Subject: Supply cords for rack power units

Hello,

We fit out server rooms. We need a ready-made mains cord from a blue industrial socket (IEC 60309-2, 16 A, 200 to 250 V, 2P+E, 6 h) to power strips and UPSs with an IEC 60320 C20 inlet. We expect to take 60,000 a year and aim for a works cost of 5 euros, tooling apart.

The rating is 16 A at 250 V in rooms from 0 to 45 °C, though most units draw 13 A or less. We need at least 2.2 m of free cable between the ends. The cord hangs from the inlet, so keep it under 500 g.

The socket takes a plug face 42.9 to 43.5 mm outside and 37 mm deep, with pins of 5, 5 and 7 mm (earth) on a 17.5 mm circle, 120 degrees apart, and a 3 mm key beside the earth pin. Its sprung lid must catch 74 mm behind the plug's mouth, opposite the key, 25 to 30 mm from the axis, and hold 150 N. Unplugging can also take 150 N. Earth makes first, and the joint is splashproof to IP44.

The inlet's recess is 29 x 21 mm. Its blades are 6 x 2 mm, line and neutral 13 mm apart, earth 8 mm off their row. Contact must begin 6.45 to 8 mm behind the connector's face, and withdrawal must take 15 to 60 N. Inlets sit close together, so that end may be at most 35 x 26 mm and 75 mm long.

People tug the cable: allow 60 N at the equipment and 80 N at the plug. It also gets bent sharply beside the rack. Keep poles 3 mm apart, and whatever holds live metal must pass the standards' glow-wire test.

Your factory and its suppliers cover the usual wiring-accessory trades: turning, die casting, potting, stamping, heading, plating, ultrasonic welding, screw assembly, cable work, and moulding in thermoplastics, thermosets and rubber.

Regards,
Purchasing

The designer's answer:

**Copper first**

The cable decides most of the mass and much of the cost, so I start there. I cut 2.5 m, because both ends swallow some of it. With 1.5 mm² cores at 13.3 ohms per km, each core has 33 milliohms, and the line and neutral pair gives off 16² x 0.066 = 17 W cold, and about 21 W at 77 °C. I estimate that this warms the conductors by 32 K, still to be tested.

A 1.0 mm² core would give off half as much again. At about 48 K of rise it would reach 93 °C in a 45 °C room, and even heat-resistant cable stops at 90. A 2.5 mm² cable would run cooler, but three cores with 1 mm² more copper over 2.5 m add 67 g. That takes my 440 g to 507 g before any thicker insulation, and it costs more. So I take 1.5 mm² cores, in a cable 8.4 mm across. In plain H05VV-F they may reach 70 °C, and at 16 A they would pass that above about 38 °C ambient. The cable is therefore heat-resistant H05V2V2-F 3G1.5, which costs more: its conductors may reach 90 °C, against 45 + 32 = 77. I return at the end to the inlet's own limit in hot rooms.

**Screwed shells or moulded ends**

A screwed shell can be repaired, but it needs three terminal screws, two for the clamp and two for the shell at each end. Fourteen screws at 5 s each are 70 s a cord, or nearly 1,200 hours a year. It is also too long at the inlet: 28 mm of contact, 10 of terminal, 10 for the cores to spread, 12 of clamp and 18 of bend relief make 78 mm, against 75 allowed. I crimp the cores and mould both ends on. PVC fuses to the PVC sheath, which seals the cable's entry and keeps its pull off the crimps.

**A lid that wants hard plastic, a cable that wants soft**

The socket's lid pushes on a lug with 150 N, about 27.5 mm off the axis. At the lug's knee, 17 mm off the axis, the section is 7 x 7 mm: 150 x 10.5 / 57 gives about 28 MPa. Plasticised PVC tears at some 20 MPa. Rigid PVC stands about 45 at 20 °C, but a rigid tail would not bend with the cable. So the plug gets two shots. A rigid inner mould, 80 Shore D, carries the lug and buries the crimps. A plasticised body, 90 Shore A, forms the grip and a slotted tail, and fuses to the first shot.

The blue face could be part of the rigid shot. But its wall is only 2.2 to 2.6 mm, beside a solid core more than 30 mm across, and uneven shrinkage would pull it out of round. It has 0.6 mm of tolerance in all. I mould the shroud separately in PA6 V0, at 43.1 ± 0.2 mm, which leaves room above for the growth of damp nylon. Two jaws form its outside, so the mating diameter needs no draft.

PVC does not bond to PA6. The shroud's rear spigot, 38 mm across, therefore has two unbroken ring grooves, 2 mm wide and 1.2 deep. The soft body shrinks into the first and the rigid shot into the second. The rigid ring alone shears on π x 38 x 2 = 239 mm², so 150 N gives 0.6 MPa.

The pins sit in a black PA6 V0 carrier that enters the shroud from behind and stops on a shoulder. A rib and notch set the earth pin beside the key. Each pin has a knurl in an 8 mm seat and a collar behind it, so when the socket grips the pins, the pull passes from collar to carrier to shroud. At 50 N a pin, a line pin's collar bears on 24 mm² with 2 MPa. Three vanes behind the floor keep the cores apart while the first shot flows in.

Turning a line pin from 7.5 mm bar would waste more than half the brass. At 180,000 pins a year I have them cold headed, then knurled, drilled and nickel plated. The earth pin stands 2 mm ahead of the others, and all three stay inside the shroud's mouth.

**Keeping the melt off the springs**

At the inlet end I cannot mould straight over the contacts, because the leaves must stay free to move. They go into a carrier of PBT-GF30 V0 with one pocket each, closed from behind by three small caps. A cap has an open slot and goes onto its crimped core from the side, so nothing has to be threaded on beforehand. The slot is 2.5 mm wide and squeezes the 2.8 mm core, which keeps melt out.

The contact is stamped from half-hard brass strip, 1.0 mm thick, with two leaves on a U channel. The throat is 1.1 mm, so a 2 mm blade spreads each leaf by 0.45 mm. I estimate 13 N a leaf, to be measured. On a lever of 13.4 mm and a root of 4.8 x 1 mm that is about 220 MPa, which half-hard brass stands, so I need no dearer bronze. The lips gape 2.9 mm behind a 2.6 mm slot, so a blade cannot butt on them.

Plasticised PVC, 90 Shore A, then covers the carrier, caps, cores and sheath. It runs through two ducts in the carrier, which tie the face to the grip. With only 35 x 26 mm to use, I leave out side wings. The grip narrows to a waist, and a small flange behind it stops the fingers.

**Order of work**

1. Cut and strip the cable, crimp on the three contacts, and push a cap onto each core.
2. Push contacts and caps into their carrier and mould the connector body.
3. Crimp the pins at the other end, press the pin carrier over them, and slide on the shroud.
4. Mould the rigid shot, then the plug body.
5. Trim; test continuity, polarity and insulation; coil and pack.

**Against the brief**

- **Current: missed in hot rooms.** The cable itself holds at 16 A and 45 °C, with conductors at 77 °C against 90. But IEC 60320 holds the inlet's pins to 70 °C, and conductors at 77 can't keep them below that. The conductors pass 70 °C above about 38 °C ambient. At 45 °C the conductors reach 70 at about 14 A, and 66 at the usual 13 A. That leaves 4 K for the joint's own heat, which must be worked out before the cord is released for 13 A there. The rise is an estimate. How to keep this joint cooler at 16 A has still to be worked out, and the model has nothing for it yet. Both ends must be tested at that heat, their PVC as well as the joint.
- **Free cable:** met, about 2.4 m against 2.2.
- **Mass:** met, about 440 g of the 500 allowed, of which the cable is 290.
- **Plug face:** met as moulded, 42.9 to 43.3 mm outside and 37 deep, with pins and key to size. A damp shroud is to be gauged.
- **Lid's catch:** met. The lug's back face stands at 74 mm and reaches 30 mm from the axis.
- **Lid and unplugging, 150 N:** met on paper in the ring, with 0.6 MPa in a straight pull and 2.6 when the lid pushes 30 mm off the axis (0.63 x (1 + 2 x 30 / 19)), far below rigid PVC's strength. Not shown for the lug: it sees 28 MPa, or 37 if the lid bears only on its tip (150 x 8 / 32, 22 mm off the axis), and the 45 it stands at 20 °C falls as it warms. The grade's strength in a 45 °C room must be settled before release, and the lug made thicker if it falls short. The lug is to be tested warm.
- **Earth first:** met at the plug by 2 mm. At the other end the inlet's longer earth blade sees to it.
- **IP44:** to be tested. The seam at the shroud seals by shrinkage alone.
- **Inlet fit:** met, with a nose of 28 x 20 mm in the 29 x 21 recess and slots 13 and 8 mm apart.
- **First contact:** met, about 7.3 mm behind the face, between 6.45 and 8.
- **Withdrawal, 15 to 60 N:** to be tested. Six leaves at 13 N and a friction of 0.27 to 0.45 give 21 to 35 N.
- **Room at the inlet:** met, 30.5 x 23 mm and 67 mm long, where 35 x 26 and 75 are allowed.
- **Cable pull:** to be tested. The sheath is held over 28 mm in the plug and 21 mm in the connector, at about 0.1 MPa.
- **Sharp bending:** to be tested.
- **Pole distance, 3 mm:** met. Line and neutral contacts lie 3.8 mm apart, and 3.6 if play brings them together, which leaves 0.6 for tolerances. That is why each web stands only 4.6 mm from the middle of its blade: at 4.9 mm, play alone would bring the two contacts to 3.0. The plug has more than 6 mm.
- **Glow wire:** to be tested. Both carriers and the caps are of V0 grades, but the rigid PVC round the pins' crimps must pass too.
- **Cost:** not costed. Pieces and labour have yet to be priced against the 5 euros. Moulded ends, headed pins, brass contacts and the 1.5 mm² cable serve it.

One more weak spot is the contact carrier. Its pocket roofs are only 1.8 mm thick, and 1.1 at the very back, where the caps fill the pockets. I estimate 110 MPa of compression in them if the overmould packs at 20 MPa. The first mouldings must be cut open to check them.

design.py (build123d, millimetres) builds the pieces and their assembly, and ends with product, the parts list, where each made piece names the folder of its shop programs. Its other words: bodies: what moves as one, the first standing still; joins: how the copies of a body hold; cables: drawn only; order: each copy with the way it comes from, and how far; set: formed after fitting; yearly: how many are made in a year; spec: the ratings, loads, sizes and flows of such a product; tools: tool points with their payload; tolerances: datums, sizes and fits that matter, by piece.

FILE: design.py
"""Moulded power cord, 2.5 m: IEC 60309 16 A plug to IEC 60320 C19 connector."""
from math import cos, radians, sin, tan

from build123d import *


VOLTS, AMPS = 250, 16

# Each end is built along x, backward from its mating face. The plug's lug and the connector's earth slot point to +z.
DRAFT, SIDE_DRAFT = 0.5, 1.5
PRESS, PLAY, CHAMFER, EDGE, OVERLAP = 0.06, 0.1, 0.3, 0.5, 2
MARK_H, MARK_D = 0.3, 2.2  # what an insert's gate mark takes out of the shot over it

# Cable H05V2V2-F 3G1.5, heat-resistant: its conductors may reach 90 °C
CABLE_D = 8.4
SHEATH_WALL, CORE_D, CORE_LAY = 0.9, 2.8, 1.85
STRANDS_D, BRUSH_D, BRUSH_L = 1.3, 1.8, 1  # the strands in a crimp, squeezed by 12%, and where they spread beyond it
PLUG_SHEATH_X, CONNECTOR_SHEATH_X = 66.5, 46  # where the sheath ends in each moulding

SHROUD_D, SHROUD_BORE, SHROUD_DEPTH = 43.1, 38, 37
COLLAR_D, COLLAR_X, COLLAR_END = 50, 36, 41
KEY_W, KEY_TOP = 5.6, 24.5
KEY_L = 8
WALL, WEB_END, FLOOR_D, SPIGOT_BORE, SPIGOT_D, SPIGOT_END = 2.2, 39, 29, 32, 38, 49
GROOVES, GROOVE_W, GROOVE_DEPTH = (COLLAR_END, 45), 2, 1.2  # the plug body shrinks into the first, the inner mould into the second

# Pin carrier: a floor, a boss round each pin, and a spacer of three vanes between the cores
FLOOR_END, SEAT_END, BOSS_WALL, NOTCH_W, NOTCH_DEPTH = 40.5, 45, 2, 3, 1.2
HUB_D, VANE_T, TEE_R, TEE_W = 4, 1.8, 12.5, 8
VANE = [(FLOOR_END, 13), (52, TEE_R), (60, 8)]  # x, radius

# Pins: IEC 60309-2, 16 A; the earth pin stands foremost
PIN_CIRCLE, TIP_R = 17.5, 1
LINE_D, LINE_TIP = 5, 2.5
EARTH_D, EARTH_TIP = 7, 0.5
KNURL_STEP = 0.16  # a straight knurl, drawn plain at its mean diameter; its crests are 0.3 larger than the hole
PIN_COLLAR_STEP, PIN_COLLAR_END = 2.5, 46.5
BARREL_D, BARREL_BORE, BARREL_MOUTH, BORE_X, BARREL_END = 3.8, 1.9, 2.8, 47.5, 53.5
CRIMP_AF, CRIMP_X, CRIMP_END = 3.3, 49, 52.5

# Inner mould: a sleeve over the spigot, a plain cone round the cores, and the lug
LUG_W, LUG_X, LUG_TOP, LUG_TIP_L = 7, 74, 30, 2.5  # IEC 60309-2: the socket's lid hooks behind it, at 12 h
LUG_FOOT, LUG_KNEE = (63, 15), (67, 17)  # x, z
INNER = [(44, 19), (44.5, 20.7), (49.5, 20.5), (50.7, 19), (51, 15.5), (57, 13.5), (66.5, 8), (LUG_X, 5.7)]  # x, radius

# Plug body
DOME = [(COLLAR_END, 24), (44, 23.9), (53, 21.5), (64, 16), (72.5, 7.5)]  # x, radius
NECK_D, NECK_END, FINGER_D, FINGER_X, FINGER_END = 14, 78, 25, 80, 81.5
PLUG_TAIL_D, PLUG_END, PLUG_SLOTS, PLUG_SLOT_W = 17.5, 94.5, (85, 88, 91), 1.5
SLOT_ROOT_D, BRIDGE_W = 11.5, 3.5

# Connector body: IEC 60320 C19
NOSE_W, NOSE_H, NOSE_L, NOSE_R = 28, 20, 21, 3.5
POLE_PITCH, EARTH_OFFSET = 13, 8
SLOT_W, EARTH_SLOT_W, SLOT_H, FUNNEL = 6.6, 7.2, 2.6, 0.4
GRIP_W, GRIP_H, GRIP_END, GRIP_R, GRIP_BLEND, SHOULDER_R = 30.5, 23, 33, 4, 7, 0.75
WAIST_W, WAIST_H, WAIST_X = 18.5, 17.5, 41
FLANGE_W, FLANGE_H, FLANGE_X, FLANGE_END, FLANGE_EDGE = 23, 21, 44, 49, 2.2
TAIL_D, TAIL_END_D, TAIL_END, TAIL_SLOTS, TAIL_SLOT_W = 17.5, 16.5, 67, (54, 58.5, 63), 1.8
PANELS, PANEL_DEPTH, PANEL_DRAFT = [(27, 7, 18), (35, 5.5, 11)], 0.3, 10  # x, length, width

# Socket contact: two leaves on a U channel. A C20 blade of 6 x 2 spreads each leaf by 0.45, and it presses with 13 N
STRIP, BEND_R, CHANNEL_GAP, WEB_Y, EDGE_Y = 1, 1, 2.1, 4.6, 4.2  # WEB_Y keeps line and neutral 3.8 apart
LEAF_W, ROOT_Y, FORK_R = 3.6, 3, 0.7  # a leaf widens to its root
THROAT, LIP_GAP = 1, 2.8  # the bend's radius opens the throat to 1.1; it is coined to within 0.05
LIP_X, THROAT_X = 6.8, 8.3  # IEC 60320: a blade first touches 6.45 to 8 behind the face
KNEE_X, BOX_X, BOX_END, WING_X, WING_END = 12.5, 22, 28, 29, 32.5
NECK_H, WING_H, CURL_R = 2.4, 4.2, 1.15

# Contact carrier. Its pockets are arched against the melt's pressure
CARRIER_W, CARRIER_H, CARRIER_R, CARRIER_X, CARRIER_END = 25, 18, 2.5, 2, 34.5
RIM = 0.9  # round each slot, flush with the face and of its colour: it stands on the mould's steel and sets the contacts' depth
REAR_X, REAR_W, REAR_H = 29, 24.2, 16.8
POCKET_X, POCKET_W, POCKET_H, POCKET_R = 3.6, 7.4, 6, 2.4  # the walls stop a leaf before it takes a set
DUCT_W, DUCT_Y, WELL_W, WELL_H, WELL_END, FIN_Y = 3.4, 9, 2.4, 5.6, 20, 6.7

# Carrier cap, one to each pocket
CAP_X, CAP_END, CAP_W, CAP_H, CAP_R = 33, 35.7, 10.3, 7.5, 2
CORE_SLOT, TONGUE_L, FIN_T, FIN_END = 2.5, 2, 1.5, 39.5  # the fins end short of the earth core's bend

PLUG_ROLL, CONNECTOR_ROLL = -54, -9
PLUG = Pos(65, -61, 33.6) * Rot(0, 0, 127.5) * Rot(0, 13, 0) * Rot(PLUG_ROLL, 0, 0)
CONNECTOR = Pos(-65, -55, 11.8) * Rot(0, 0, 62.5) * Rot(0, -3.5, 0) * Rot(CONNECTOR_ROLL, 0, 0)
HANK = [
    (-10, 20, 8), (-44, 9, 4.5), (-80, -6, 6), (-111, -3, 8), (-128, 18, 6), (-118, 43, 4.5), (-86, 53, 5), (-43, 43, 5), (4, 25, 4.5),
    (54, -4, 6), (88, -15, 10), (112, -7, 18), (123, 13, 29), (114, 36, 41), (87, 46, 45), (53, 41, 39), (14, 33, 21), (-27, 22, 14),
    (-67, 6, 15), (-105, 6, 15), (-126, 28, 15), (-117, 55, 11), (-86, 65, 8), (-45, 55, 6), (1, 38, 5), (54, 6, 5), (89, -5, 8),
    (114, 4, 15), (125, 27, 24), (116, 51, 34), (89, 62, 36), (54, 57, 27), (11, 43, 24), (-27, 25, 23), (-67, 5, 24), (-101, 6, 24),
    (-122, 30, 24), (-112, 58, 20), (-83, 69, 16), (-43, 63, 11), (2, 47, 6), (57, 15, 5), (89, 4, 8), (111, 13, 12), (120, 35, 19),
    (113, 59, 26), (88, 72, 27), (53, 68, 22), (12, 48, 16), (-32, 30, 13), (-74, 14, 4.5), (-100, 18, 11), (-112, 37, 23), (-105, 57, 29),
    (-83, 69, 28), (-46, 71, 20), (-2, 59, 9), (47, 32, 6), (90, 13, 4.5), (119, 27, 7), (133, 52, 16), (123, 73, 28), (91, 78, 36),
    (52, 59, 36), (11, 35, 30), (-14, 21, 23),
]

# Earth, line and neutral, in that order
LAY = [Vector(0, -sin(radians(angle)), -cos(radians(angle))) for angle in (0, 120, 240)]
PIN_AT = [way * PIN_CIRCLE / 2 for way in LAY]
PIN_DS = [EARTH_D, LINE_D, LINE_D]
POLES = [Pos(0, 0, EARTH_OFFSET / 2), Pos(0, -POLE_PITCH / 2, -EARTH_OFFSET / 2), Pos(0, POLE_PITCH / 2, -EARTH_OFFSET / 2) * Rot(180, 0, 0)]
SLOT_WS = [EARTH_SLOT_W, SLOT_W, SLOT_W]
LEAN = tan(radians(DRAFT))

# Across a contact, from its blade's middle: where the fold begins, and where strands, core and cap lie
CHANNEL_H = CHANNEL_GAP + 2 * STRIP
FOLD_Y = WEB_Y - CHANNEL_H / 2
STRANDS_AT = Vector(0, WEB_Y - STRIP - PLAY - STRANDS_D / 2)
CORE_AT = Vector(0, WEB_Y + PLAY - CORE_SLOT / 2)
CAP_Y = (WEB_Y - EDGE_Y - PLAY) / 2

# Each core's way from its terminal to the sheath
PLUG_CORES = [(at + (BARREL_END, 0, 0), way * CORE_LAY + (PLUG_SHEATH_X, 0, 0)) for at, way in zip(PIN_AT, LAY)]
CONNECTOR_CORES = [((pole * Pos(CAP_END, CORE_AT.Y)).position, Vector(CONNECTOR_SHEATH_X, way.Y * CORE_LAY, -way.Z * CORE_LAY)) for pole, way in zip(POLES, LAY)]

PIN_CARRIER_GATE, CARRIER_GATE, CAP_GATE = Vector(VANE[-1][0], 0, 0), Vector(REAR_X, CARRIER_W / 2, 0), Vector(CAP_END, CAP_Y - CAP_W / 2, 0)
GRIP_SLOPE = (GRIP_H - WAIST_H) / 2 / (FLANGE_X - NOSE_L)
LEAF = [(x, (gap + STRIP) / 2) for x, gap in ((BOX_X, CHANNEL_GAP), (KNEE_X, CHANNEL_GAP), (THROAT_X, THROAT), (LIP_X, LIP_GAP))]


def turned(*corners):
    """A solid of revolution about x, from corners (x, radius)."""
    with BuildPart() as part:
        with BuildSketch():
            Polygon(*corners, align=None)
        revolve(axis=Axis.X)
    return part.part


def rod(d, start, end, at=Vector()):
    return Solid.make_cylinder(d / 2, end - start, Plane((start, at.Y, at.Z), z_dir=(1, 0, 0)))


def bar(start, end, width, height, z=0.0):
    return Solid.make_box(end - start, width, height, Plane((start, -width / 2, z - height / 2)))


def gate_mark(gate, way, d=MARK_D):
    return Solid.make_cylinder(d / 2, 2 * MARK_H, Plane(gate, z_dir=way).offset(-MARK_H))


def core_fan(terminal, sheath):
    with BuildPart() as part:
        with BuildLine():
            Spline(terminal, sheath, tangents=((1, 0, 0), (1, 0, 0)))
        with BuildSketch(Plane(terminal, z_dir=(1, 0, 0))):
            Circle(CORE_D / 2)
        sweep()
    return part.part


def cable_end(cores, end):
    """The cores and the sheath's end, as they lie in a mould."""
    return [*(core_fan(*core) for core in cores), rod(CABLE_D, cores[0][1].X, end)]


def relief_slot(x, width, bridge_turn=0):
    """A slot round a cable tail, broken by two bridges."""
    root, rim = (width - CHAMFER) / 2, TAIL_D / 2 + 1
    with BuildPart() as part:
        add(turned((x - root, SLOT_ROOT_D / 2), (x - width / 2, rim), (x + width / 2, rim), (x + root, SLOT_ROOT_D / 2)))
        with BuildSketch(Plane.YZ.offset(x)):
            Ellipse(BRIDGE_W / 2, TAIL_D, rotation=bridge_turn)
        extrude(amount=width, both=True, mode=Mode.SUBTRACT)
    return part.part


def shroud_outside():
    with BuildPart() as part:
        add(turned((0, 0), (0, SHROUD_D / 2), (COLLAR_X, SHROUD_D / 2), (COLLAR_X + PLAY, COLLAR_D / 2 - PLAY), (COLLAR_END, COLLAR_D / 2), (COLLAR_END, 0)))
        mouth, _, collar, _ = part.edges().filter_by(GeomType.CIRCLE).sort_by(Axis.X)
        chamfer([mouth, collar], CHAMFER)
    return part.part


def collar_recess():
    return turned((WEB_END, 0), (WEB_END, COLLAR_D / 2 - WALL - PLAY), (COLLAR_END, COLLAR_D / 2 - WALL), (COLLAR_END, 0))


def spigot_outside(play=0.0):
    """The spigot, with two ring grooves that lock and seal the two shots."""
    rib = SPIGOT_D / 2 + play
    root = rib - GROOVE_DEPTH
    grooves = [corner for x in GROOVES for corner in ((x, rib), (x + PLAY, root), (x + GROOVE_W - PLAY, root), (x + GROOVE_W, rib))]
    return turned((WEB_END, 0), (WEB_END, rib + PLAY), *grooves, (SPIGOT_END, rib), (SPIGOT_END, 0))


def spigot_inside():
    return turned((WEB_END, 0), (WEB_END, SPIGOT_BORE / 2), (FLOOR_END, SPIGOT_BORE / 2), (SPIGOT_END, SPIGOT_BORE / 2 + CHAMFER), (SPIGOT_END, 0))


def notch(play=0.0):
    """The rib in the spigot that sets the earth pin beside the key."""
    return bar(WEB_END, FLOOR_END, NOTCH_W + 2 * play, 2 * (NOTCH_DEPTH + play), -SPIGOT_BORE / 2)


def make_shroud():
    with BuildPart() as part:
        add(shroud_outside())
        add(collar_recess(), mode=Mode.SUBTRACT)
        add(spigot_outside())
        with Locations((0, 0, KEY_W / 2 - KEY_TOP)):
            add(turned((0, 0), (0, KEY_W / 2), (KEY_L - WALL, KEY_W / 2), (KEY_L, 0)))
        add(turned((0, 0), (0, SHROUD_BORE / 2 + SHROUD_DEPTH * LEAN), (SHROUD_DEPTH, SHROUD_BORE / 2), (SHROUD_DEPTH, FLOOR_D / 2),
                   (WEB_END, FLOOR_D / 2), (WEB_END, 0)), mode=Mode.SUBTRACT)
        add(spigot_inside(), mode=Mode.SUBTRACT)
        add(notch())
    return part.part


def pin_carrier_back():
    """The bosses, and the spacer that keeps each core in a bay of its own."""
    with BuildPart() as part:
        with BuildSketch(Plane.YZ.offset(FLOOR_END)):
            with PolarLocations(0, 3, 90):
                Rectangle(SPIGOT_BORE, VANE_T, align=(Align.MIN, Align.CENTER))
            Circle(HUB_D / 2)
        extrude(amount=VANE[-1][0] - FLOOR_END, taper=DRAFT)
        add(turned((FLOOR_END, 0), *VANE, (VANE[-1][0], 0)), mode=Mode.INTERSECT)
        with BuildSketch(Plane.YZ.offset(FLOOR_END)):  # a tee stiffens each vane's edge
            with PolarLocations(TEE_R, 3, 90):
                RectangleRounded(VANE_T, TEE_W, EDGE)
        extrude(amount=VANE[1][0] - FLOOR_END, taper=DRAFT)
        for at, d in zip(PIN_AT, PIN_DS):
            with Locations(at):
                add(turned((FLOOR_END, 0), (FLOOR_END, d / 2 + BOSS_WALL + PLAY), (SEAT_END, d / 2 + BOSS_WALL), (SEAT_END, 0)))
    return part.part


def make_pin_carrier():
    rim = SPIGOT_BORE / 2 - PLAY
    with BuildPart() as part:
        add(turned((SHROUD_DEPTH, 0), (SHROUD_DEPTH, FLOOR_D / 2 - 2 * PLAY), (WEB_END, FLOOR_D / 2 - PLAY), (WEB_END, rim - CHAMFER), (WEB_END + CHAMFER, rim),
                   (FLOOR_END, rim), (FLOOR_END, 0)))
        add(notch(PLAY), mode=Mode.SUBTRACT)
        add(pin_carrier_back())
        for at, d in zip(PIN_AT, PIN_DS):
            add(rod(d + KNURL_STEP - PRESS, SHROUD_DEPTH, SEAT_END, at), mode=Mode.SUBTRACT)
    return part.part


def pin_outline(d, tip):
    """Corners (x, radius) of a pin as headed: contact, knurled seat, collar, barrel."""
    seat, collar = (d + KNURL_STEP) / 2, (d + PIN_COLLAR_STEP) / 2
    return [(tip, 0), (tip, d / 2), (SHROUD_DEPTH, d / 2), (SHROUD_DEPTH + CHAMFER, seat), (SEAT_END, seat), (SEAT_END, collar),
            (PIN_COLLAR_END, collar), (PIN_COLLAR_END, BARREL_D / 2), (BARREL_END, BARREL_D / 2), (BARREL_END, 0)]


def barrel_bore():
    """The bore for the strands; its countersink gathers them."""
    sink = (BARREL_MOUTH - BARREL_BORE) / 2
    return turned((BORE_X, 0), (BORE_X, BARREL_BORE / 2), (BARREL_END - sink, BARREL_BORE / 2), (BARREL_END, BARREL_MOUTH / 2), (BARREL_END, 0))


def pin(d, tip, crimped):
    with BuildPart() as part:
        add(turned(*pin_outline(d, tip)))
        fillet(part.edges().filter_by(GeomType.CIRCLE).sort_by(Axis.X)[0], TIP_R)
        add(barrel_bore(), mode=Mode.SUBTRACT)
        if crimped:  # the barrel is closed on the strands to a hexagon
            add(rod(BARREL_D, CRIMP_X, CRIMP_END), mode=Mode.SUBTRACT)
            with BuildSketch(Plane.YZ.offset(CRIMP_X)):
                RegularPolygon(CRIMP_AF / 2, 6, major_radius=False)
                Circle(STRANDS_D / 2, mode=Mode.SUBTRACT)
            extrude(amount=CRIMP_END - CRIMP_X)
    return part.part


def make_line_pin(crimped=True):
    return pin(LINE_D, LINE_TIP, crimped)


def make_earth_pin(crimped=True):
    return pin(EARTH_D, EARTH_TIP, crimped)


def wired_pins(end=PLUG_END):
    """The three pins with their strands, cores and the sheath's end."""
    pins = [Pos(at) * one for at, one in zip(PIN_AT, (make_earth_pin(), make_line_pin(), make_line_pin()))]
    return [*pins, *(Pos(at) * barrel_bore() for at in PIN_AT), *cable_end(PLUG_CORES, end)]


def inner_mould_outside():
    """The lug is of this hard shot, and stands out through the soft one."""
    with BuildPart() as part:
        add(turned((INNER[0][0], 0), *INNER, (LUG_X, 0)))
        with BuildSketch(Plane.XZ):
            Polygon((LUG_X, 0), (LUG_X, LUG_TOP), (LUG_X - LUG_TIP_L, LUG_TOP), LUG_KNEE, LUG_FOOT, (LUG_FOOT[0], 0), align=None)
            fillet(vertices().sort_by_distance(LUG_KNEE)[0], LUG_TIP_L)
        extrude(amount=LUG_W / 2, both=True, taper=SIDE_DRAFT)
    return part.part


def make_inner_mould():
    with BuildPart() as part:
        add(inner_mould_outside())
        add(spigot_outside(), mode=Mode.SUBTRACT)
        add(spigot_inside())
        split(bisect_by=Plane.YZ.offset(FLOOR_END))
        add([pin_carrier_back(), *wired_pins(), gate_mark(PIN_CARRIER_GATE, (1, 0, 0), HUB_D)], mode=Mode.SUBTRACT)
    return part.part


def plug_body_outside():
    with BuildPart() as part:
        with BuildSketch():
            with BuildLine():
                dome = Spline(*DOME)
                neck = Line(dome @ 1, (NECK_END, NECK_D / 2))
                flare = RadiusArc(neck @ 1, (FINGER_X, FINGER_D / 2), -FINGER_D / 2)
                Polyline(flare @ 1, (FINGER_END, FINGER_D / 2), (FINGER_END + EDGE, PLUG_TAIL_D / 2), (PLUG_END - EDGE, PLUG_TAIL_D / 2),
                         (PLUG_END, CABLE_D / 2), (PLUG_END, 0), (COLLAR_END, 0), dome @ 0)
            make_face()
            fillet([v for v in vertices() if v.X > NECK_END and v.Y > NECK_D / 2], EDGE)
        revolve(axis=Axis.X)
        add([relief_slot(x, PLUG_SLOT_W) for x in PLUG_SLOTS], mode=Mode.SUBTRACT)
    return part.part


def make_plug_body():
    with BuildPart() as part:
        add([plug_body_outside(), collar_recess()])
        add([spigot_outside(), inner_mould_outside(), rod(CABLE_D, PLUG_SHEATH_X, PLUG_END)], mode=Mode.SUBTRACT)
    return part.part


def make_socket_contact(crimped=True):
    with BuildPart() as part:
        with BuildSketch(Plane.XZ):
            with BuildLine():
                FilletPolyline(*LEAF, radius=BEND_R + STRIP / 2)
            trace(line_width=STRIP)
        extrude(amount=EDGE_Y, both=True)
        with BuildSketch():  # a leaf's outline
            Polygon((0, LEAF_W / 2), (0, -LEAF_W / 2), (KNEE_X, -LEAF_W / 2), (BOX_X, -ROOT_Y), (BOX_END, -ROOT_Y), (BOX_END, FOLD_Y), (BOX_X, FOLD_Y), (BOX_X, LEAF_W / 2), align=None)
            fillet(vertices().sort_by_distance((BOX_X, LEAF_W / 2))[0], FORK_R)
        extrude(amount=POCKET_H, mode=Mode.INTERSECT)
        mirror(about=Plane.XY)
        for start, end, height in ((BOX_X, BOX_END, WEB_Y + EDGE_Y), (BOX_END, WING_X, NECK_H), (WING_X, WING_END, CHANNEL_H / 2 if crimped else WING_H)):
            with BuildSketch(Plane.YZ.offset(start)):  # the channel, from the back of its fold to that height
                with Locations((FOLD_Y - WEB_Y, 0)):
                    SlotCenterToCenter(2 * WEB_Y, CHANNEL_H)
                    SlotCenterToCenter(2 * WEB_Y, CHANNEL_GAP, mode=Mode.SUBTRACT)
                split(bisect_by=Plane.YZ.offset(WEB_Y - height))
            extrude(amount=end - start)
        if crimped:  # the wings are rolled into the strands to a B
            with BuildSketch(Plane.YZ.offset(WING_X)):
                with Locations(*((FOLD_Y, side * (CHANNEL_H / 2 - CURL_R)) for side in (1, -1))):
                    Circle(CURL_R)
                split(bisect_by=Plane.YZ.offset(FOLD_Y), keep=Keep.BOTTOM)
                with Locations((FOLD_Y, 0)):
                    Circle(CHANNEL_GAP / 2)
            extrude(amount=WING_END - WING_X)
            add(rod(STRANDS_D, WING_X, WING_END, STRANDS_AT), mode=Mode.SUBTRACT)
    return part.part


def ducts():
    """Two ducts lead the melt through the carrier to the face, and tie the face to the grip. A blind well cores the wall between line and neutral."""
    with BuildPart() as part:
        with BuildSketch(Plane.YZ.offset(CARRIER_X)):
            with Locations((-DUCT_Y, EARTH_OFFSET / 2), (DUCT_Y, EARTH_OFFSET / 2)):
                RectangleRounded(DUCT_W, WELL_H, 2 * EDGE)
        extrude(amount=CARRIER_END - CARRIER_X, taper=DRAFT)
        with BuildSketch(Plane.YZ.offset(CARRIER_X)):
            with Locations((0, -EARTH_OFFSET / 2)):
                RectangleRounded(WELL_W, WELL_H, 2 * EDGE)
        extrude(amount=WELL_END - CARRIER_X, taper=DRAFT)
    return part.part

def fin(start, y=0.0, z=0.0):
    """A fin that keys into the grip, and keeps its wall thin."""
    with BuildPart() as part:
        with BuildSketch(Plane.YZ.offset(start)):
            with Locations((y, z)):
                RectangleRounded(FIN_T, WELL_H, EDGE)
        extrude(amount=FIN_END - start, taper=DRAFT)
    return part.part

def carrier_outside():
    with BuildPart() as part:
        for x, width, height in ((REAR_X, CARRIER_W, CARRIER_H), (CARRIER_END, REAR_W, REAR_H)):
            with BuildSketch(Plane.YZ.offset(x)):
                RectangleRounded(width, height, CARRIER_R)
        loft()
        extrude(part.faces().sort_by(Axis.X)[0], amount=REAR_X - CARRIER_X, taper=DRAFT)
        for pole, width in zip(POLES, SLOT_WS):
            with BuildSketch(across(pole, 0)):
                RectangleRounded(width + 2 * RIM, SLOT_H + 2 * RIM, EDGE)
            extrude(amount=CARRIER_X)
        add(ducts(), mode=Mode.SUBTRACT)
        add(fin(CARRIER_END, -FIN_Y, EARTH_OFFSET / 2))
    return part.part


def across(pole, x):
    """The plane across one contact at x."""
    return Plane(pole * Plane.YZ.offset(x).location)


def blade_slots():
    """The three slots, each with a funnel."""
    with BuildPart() as part:
        for pole, width in zip(POLES, SLOT_WS):
            with BuildSketch(across(pole, FUNNEL)) as slot:
                Rectangle(width, SLOT_H)
            extrude(amount=POCKET_X - FUNNEL)
            extrude(slot.sketch, amount=-FUNNEL, taper=-45)
    return part.part


def pocket(over=0.0):
    """An arch for the leaves, and behind it a groove that holds both edges of the channel and stops it."""
    with BuildPart() as part:
        with BuildSketch(Plane.YZ.offset(POCKET_X)):
            Rectangle(POCKET_W + over, POCKET_H + over)
        extrude(amount=CARRIER_END - POCKET_X, taper=-DRAFT)
        fillet(part.edges().sort_by(SortBy.LENGTH)[-4:], POCKET_R + over / 2)
        with BuildSketch(Plane.YZ.offset(BOX_X)):
            with Locations((FOLD_Y, 0)):
                Circle((CHANNEL_H + over) / 2)
                Rectangle(FOLD_Y + EDGE_Y + PLAY + over / 2, CHANNEL_H + over, align=(Align.MAX, Align.CENTER))
        extrude(amount=CARRIER_END - BOX_X, taper=-DRAFT)
    return part.part


def make_contact_carrier():
    with BuildPart() as part:
        add(carrier_outside())
        add([blade_slots(), *(pole * pocket() for pole in POLES)], mode=Mode.SUBTRACT)
    return part.part


def cap_back():
    """The flange, which the melt presses onto the carrier's back, and its fin."""
    with BuildPart() as part:
        with BuildSketch(Plane.YZ.offset(CARRIER_END)):
            with Locations((CAP_Y, 0)):
                RectangleRounded(CAP_W, CAP_H, CAP_R)
        extrude(amount=CAP_END - CARRIER_END)
        add(fin(CAP_END))
    return part.part


def core_slot():
    """The cap's open slot. Between it and the pocket's end the core's insulation is squeezed by 15%, and keeps the melt out."""
    with BuildPart() as part:
        with BuildSketch(Plane.YZ.offset(CAP_X)):
            with Locations((CORE_AT.Y - CORE_SLOT / 2, 0)):
                SlotOverall(CAP_W, CORE_SLOT, align=(Align.MIN, Align.CENTER))
        extrude(amount=CAP_END - CAP_X)
    return part.part


def make_carrier_cap():
    """It goes onto a crimped contact from the side. Its post backs the contact and props the pocket's walls; its tongue centres the channel."""
    with BuildPart() as part:
        with BuildSketch(Plane.YZ.offset(CAP_X)):
            Rectangle(FIN_T, CAP_H)
            Rectangle(CAP_W, CHANNEL_GAP + PLAY, align=(Align.MAX, Align.CENTER))
        extrude(amount=BOX_END + PLAY - CAP_X, taper=DRAFT)
        add(bar(CAP_X, CARRIER_END, CAP_W, CAP_H))
        add(pocket(PRESS), mode=Mode.INTERSECT)
        with BuildSketch(Plane.YZ.offset(BOX_END + PLAY)):
            RectangleRounded(EDGE_Y - EDGE, CHANNEL_GAP, EDGE, align=(Align.MAX, Align.CENTER))
        extrude(amount=-TONGUE_L)
        add(cap_back())
        add(core_slot(), mode=Mode.SUBTRACT)
    return part.part


def grip_face(side):
    """The sloping top (1) or underside (-1) of the grip."""
    return Plane((NOSE_L, 0, side * GRIP_H / 2), x_dir=(1, 0, -side * GRIP_SLOPE), z_dir=(GRIP_SLOPE, 0, side))


def grip():
    """The upper half of the grip."""
    with BuildPart() as part:
        with BuildSketch():
            flank = [(NOSE_L - OVERLAP, GRIP_W / 2), (GRIP_END, GRIP_W / 2), (WAIST_X, WAIST_W / 2), (FLANGE_END - OVERLAP, WAIST_W / 2)]
            Polygon(*((x, -y) for x, y in flank), *flank[::-1], align=None)
            fillet(vertices().filter_by_position(Axis.X, GRIP_END, WAIST_X), GRIP_BLEND)
        extrude(amount=GRIP_H, taper=SIDE_DRAFT)
        split(bisect_by=grip_face(1), keep=Keep.BOTTOM)
        fillet([e for e in part.faces().sort_by(Axis.Z)[-1].edges() if abs(e.center().Y) > WAIST_W / 4], GRIP_R)
        split(bisect_by=Plane.YZ.offset(NOSE_L))
        fillet([e for e in part.faces().sort_by(Axis.X)[0].edges() if e.center().Z > EDGE], SHOULDER_R)
        with BuildSketch(grip_face(1).offset(-PANEL_DEPTH)):
            for x, length, width in PANELS:
                with Locations((x - NOSE_L, 0)):
                    RectangleRounded(length, width, EDGE)
        extrude(amount=2 * PANEL_DEPTH, taper=-PANEL_DRAFT, mode=Mode.SUBTRACT)
    return part.part


def flange():
    """The upper half of the finger flange."""
    with BuildPart() as part:
        with BuildSketch():
            with Locations(((FLANGE_X + FLANGE_END) / 2, 0)):
                Rectangle(FLANGE_END - FLANGE_X, FLANGE_W)
        extrude(amount=FLANGE_H / 2, taper=SIDE_DRAFT)
        fillet(part.edges().filter_by(Axis.X).group_by(Axis.Z)[-1], NOSE_R)
        fillet([e for e in part.edges() if e.center().Z > EDGE and abs(e.center().X - (FLANGE_X + FLANGE_END) / 2) > EDGE], FLANGE_EDGE)
    return part.part


def connector_outside():
    with BuildPart() as part:
        add([grip(), flange()])
        mirror(about=Plane.XY)
        with BuildSketch(Plane.YZ.offset(NOSE_L)):
            RectangleRounded(NOSE_W, NOSE_H, NOSE_R)
        extrude(amount=-NOSE_L, taper=DRAFT)
        add(turned((FLANGE_END - OVERLAP, 0), (FLANGE_END - OVERLAP, TAIL_D / 2), (TAIL_END - 2 * EDGE, TAIL_END_D / 2),
                   (TAIL_END - EDGE, TAIL_END_D / 2 - EDGE), (TAIL_END, CABLE_D / 2), (TAIL_END, 0)))
        add([relief_slot(x, TAIL_SLOT_W, turn) for x, turn in zip(TAIL_SLOTS, (90, 0, 90))], mode=Mode.SUBTRACT)
    return part.part


def wired_carrier(end=TAIL_END):
    """What stands in the connector's mould: the shut carrier, the cores and the sheath's end."""
    with BuildPart() as part:
        add([carrier_outside(), gate_mark(CARRIER_GATE, (0, 1, 0)), *cable_end(CONNECTOR_CORES, end)])
        with Locations(*POLES):
            add([cap_back(), gate_mark(CAP_GATE, (0, 1, 0))])
    return part.part


def make_connector_body():
    with BuildPart() as part:
        add(connector_outside())
        add(wired_carrier(), mode=Mode.SUBTRACT)
    return part.part


def on(end, *at):
    return (end * Pos(*at)).position


def cable_path():
    """The cable's centre line: straight through both tails, and in short spans through the hank."""
    plug_tail = Edge.make_line(on(PLUG, PLUG_SHEATH_X, 0, 0), on(PLUG, PLUG_END, 0, 0))
    connector_tail = Edge.make_line(on(CONNECTOR, TAIL_END, 0, 0), on(CONNECTOR, CONNECTOR_SHEATH_X, 0, 0))
    hank = Edge.make_spline([plug_tail @ 1, *map(Vector, HANK), connector_tail @ 0], [plug_tail % 1, connector_tail % 0], scale=False)
    return Wire([plug_tail, *(hank.trim(k / len(HANK), (k + 1) / len(HANK)) for k in range(len(HANK))), connector_tail])


def contact_core():
    """A core's end, as a contact's wings and its cap squeeze it."""
    with BuildPart() as part:
        add(core_slot() & rod(CHANNEL_H + 2 * PLAY, CAP_X, CAP_END, Vector(0, FOLD_Y)))
        add([rod(STRANDS_D, WING_X, CAP_X, STRANDS_AT), rod(BRUSH_D, WING_X - BRUSH_L, WING_X, Vector(0, FOLD_Y))])
    return part.part


def make_cable():
    """The sheath, and its ends as the crimps and the caps squeeze them. The three cores run through it as the product's cables."""
    path = cable_path()
    with BuildPart() as part:
        with BuildSketch(Plane(path @ 0, z_dir=path % 0)):
            Circle(CABLE_D / 2)
            Circle(CABLE_D / 2 - SHEATH_WALL, mode=Mode.SUBTRACT)
        sweep(path=path)
        ends = [end * rod(CABLE_D - SHEATH_WALL, x, x + SHEATH_WALL) for end, x in ((PLUG, PLUG_SHEATH_X), (CONNECTOR, CONNECTOR_SHEATH_X))]
        for at, core in zip(PIN_AT, PLUG_CORES):
            ends += [PLUG * length for length in (core_fan(*core), rod(STRANDS_D, CRIMP_X, BARREL_END, at), rod(BRUSH_D, CRIMP_X - BRUSH_L, CRIMP_X, at))]
        for core, pole in zip(CONNECTOR_CORES, POLES):
            ends += [CONNECTOR * length for length in (core_fan(*core), pole * contact_core())]
        add(ends)
    return part.part


def core_run(path, k, steps=150):
    """One core: from the barrel of its pin, along the inside of the sheath, to the wings of its contact."""
    run = [(on(PLUG, at), path % 0) for at in PLUG_CORES[k]]
    for t in (i / steps for i in range(1, steps)):
        way, twist = path % t, PLUG_ROLL - 120 * k + t * (180 - CONNECTOR_ROLL - PLUG_ROLL)
        lay = way.cross(way.cross(Vector(0, 0, 1))).normalized().rotate(Axis((0, 0, 0), way), twist)
        run.append((path @ t + lay * CORE_LAY, way))
    run += [(on(CONNECTOR, at), path % 1) for at in (*reversed(CONNECTOR_CORES[k]), (POLES[k] * Pos(WING_END, STRANDS_AT.Y)).position)]
    return [["cord", tuple(at), tuple(way)] for at, way in run]


if __name__ == "__main__":
    line_pin, contact, cap = make_line_pin(), make_socket_contact(), make_carrier_cap()
    assembly = Compound(children=[
        make_cable(),  # Cable-1
        PLUG * make_plug_body(),  # Plug body-1
        PLUG * make_inner_mould(),  # Inner mould-1
        PLUG * make_shroud(),  # Shroud-1
        PLUG * make_pin_carrier(),  # Pin carrier-1
        PLUG * Pos(PIN_AT[0]) * make_earth_pin(),  # Earth pin-1
        *[PLUG * Pos(at) * line_pin for at in PIN_AT[1:]],  # Line pin
        CONNECTOR * make_connector_body(),  # Connector body-1
        CONNECTOR * make_contact_carrier(),  # Contact carrier-1
        *[CONNECTOR * pole * cap for pole in POLES],  # Carrier cap
        *[CONNECTOR * pole * contact for pole in POLES],  # Socket contact
    ])

PINS = ["Earth pin-1", "Line pin-1", "Line pin-2"]
CONTACTS = ["Socket contact-1", "Socket contact-2", "Socket contact-3"]
CAPS = ["Carrier cap-1", "Carrier cap-2", "Carrier cap-3"]
PLUG_BACK, PLUG_FRONT, CONNECTOR_BACK, CONNECTOR_FRONT = (tuple(end.x_axis.direction * way) for end in (PLUG, CONNECTOR) for way in (1, -1))

product = {
    "name": "Power cord, IEC 60309 16 A plug to C19 connector",
    "yearly": 60000,
    "pieces": {
        "Cable": {"bought": "cable H05V2V2-F 3G1.5, 300/500 V 16 A, 2.5 m", "material": "soft PVC", "finish": "#24272c plastic", "grams": 290},
        # Both bodies are of plasticised PVC, 90 Shore A, and the inner mould of rigid PVC, 80 Shore D: the shop has one name for both
        "Plug body": {"folder": "plug_body", "material": "PVC", "finish": "#2b2e34 plastic"},
        "Inner mould": {"folder": "inner_mould", "material": "PVC", "finish": "#2b2e34 plastic"},
        "Shroud": {"folder": "shroud", "material": "PA6 V0", "finish": "#1482c8 plastic"},
        "Pin carrier": {"folder": "pin_carrier", "material": "PA6 V0", "finish": "black plastic"},
        "Earth pin": {"folder": "earth_pin", "material": "brass C260", "finish": "nickel", "set": True},
        "Line pin": {"folder": "line_pin", "material": "brass C260", "finish": "nickel", "set": True},
        "Connector body": {"folder": "connector_body", "material": "PVC", "finish": "#2b2e34 plastic"},
        "Contact carrier": {"folder": "contact_carrier", "material": "PBT-GF30 V0", "finish": "#2b2e34 plastic"},
        "Carrier cap": {"folder": "carrier_cap", "material": "PBT-GF30 V0", "finish": "black plastic"},
        "Socket contact": {"folder": "socket_contact", "material": "brass C260", "finish": "tin", "set": True},
    },
    "bodies": {"cord": []},
    "joins": [
        *[[pin, "Pin carrier-1", "press"] for pin in PINS],
        *[[terminal, "Cable-1", "crimp"] for terminal in PINS + CONTACTS],
        *[["Inner mould-1", insert, "overmould"] for insert in ("Shroud-1", "Pin carrier-1", *PINS)],
        ["Plug body-1", "Inner mould-1", "overmould"],
        ["Plug body-1", "Shroud-1", "overmould"],
        *[[shot, "Cable-1", "overmould"] for shot in ("Inner mould-1", "Plug body-1", "Connector body-1")],
        *[[cap, "Contact carrier-1", "press"] for cap in CAPS],
        *[["Connector body-1", insert, "overmould"] for insert in ("Contact carrier-1", *CAPS)],
    ],
    # Earth, line and neutral; the earth core is green and yellow
    "cables": [{"d": CORE_D, "finish": f"{colour} plastic", "through": core_run(cable_path(), k)} for k, colour in enumerate(("green", "brown", "blue"))],
    "order": [
        {"put": ["Cable-1"]},
        {"put": CONTACTS, "from": CONNECTOR_FRONT, "travel": 15},
        *({"put": [cap], "from": tuple(-(CONNECTOR * pole).y_axis.direction), "travel": 15} for cap, pole in zip(CAPS, POLES)),
        {"put": ["Contact carrier-1"], "from": CONNECTOR_FRONT, "travel": 35},
        {"put": ["Connector body-1"], "from": CONNECTOR_BACK, "travel": 70},
        {"put": PINS, "from": PLUG_FRONT, "travel": 15},
        {"put": ["Pin carrier-1"], "from": PLUG_FRONT, "travel": 45},
        {"put": ["Shroud-1"], "from": PLUG_FRONT, "travel": 50},
        {"put": ["Inner mould-1"], "from": PLUG_BACK, "travel": 60},
        {"put": ["Plug body-1"], "from": PLUG_BACK, "travel": 60},
    ],
    "tolerances": {  # IEC 60309-2 shroud and pins
        "Shroud": {"features": [{"at": [SHROUD_DEPTH / 2, 0, SHROUD_D / 2], "size": [-0.2, 0.2]}]},
        "Line pin": {"features": [{"at": [SHROUD_DEPTH / 2, LINE_D / 2, 0], "size": [-0.075, 0]}]},
        "Earth pin": {"features": [{"at": [SHROUD_DEPTH / 2, EARTH_D / 2, 0], "size": [-0.09, 0]}]},
    },
    "spec": {
        "volts": VOLTS, "celsius": [0, 45], "grams": 440,
        "watts": VOLTS * AMPS,  # passed on to the load; the cord itself gives off 17 W
        "ip": 44,  # the plug in its socket; the C19 end is IP20
        "loads": [*({"on": copy, "newtons": 50, "way": PLUG_BACK} for copy in PINS), {"on": "Connector body-1", "newtons": 60, "way": CONNECTOR_FRONT},
                  {"on": "Shroud-1", "newtons": 150, "way": PLUG_FRONT},
                  {"on": "Inner mould-1", "newtons": 150, "way": PLUG_FRONT, "at": tuple(on(PLUG, LUG_X, 0, LUG_TOP - LUG_TIP_L))}],
        "mates": [["Shroud-1", "IEC 60309 16"], ["Connector body-1", "C19"]],
        "swap": {"pull": PLUG_BACK, "grip": "Plug body-1", "tools": False},  # the socket's lid is lifted off the lug first, and the C19 is pulled by its grip
        "amps": {copy: AMPS for copy in PINS + CONTACTS},  # earth is sized for this, but carries only a fault's current
        "live": {copy: VOLTS for copy in CONTACTS[1:]},  # the line pins are live only inside the socket
    },
}
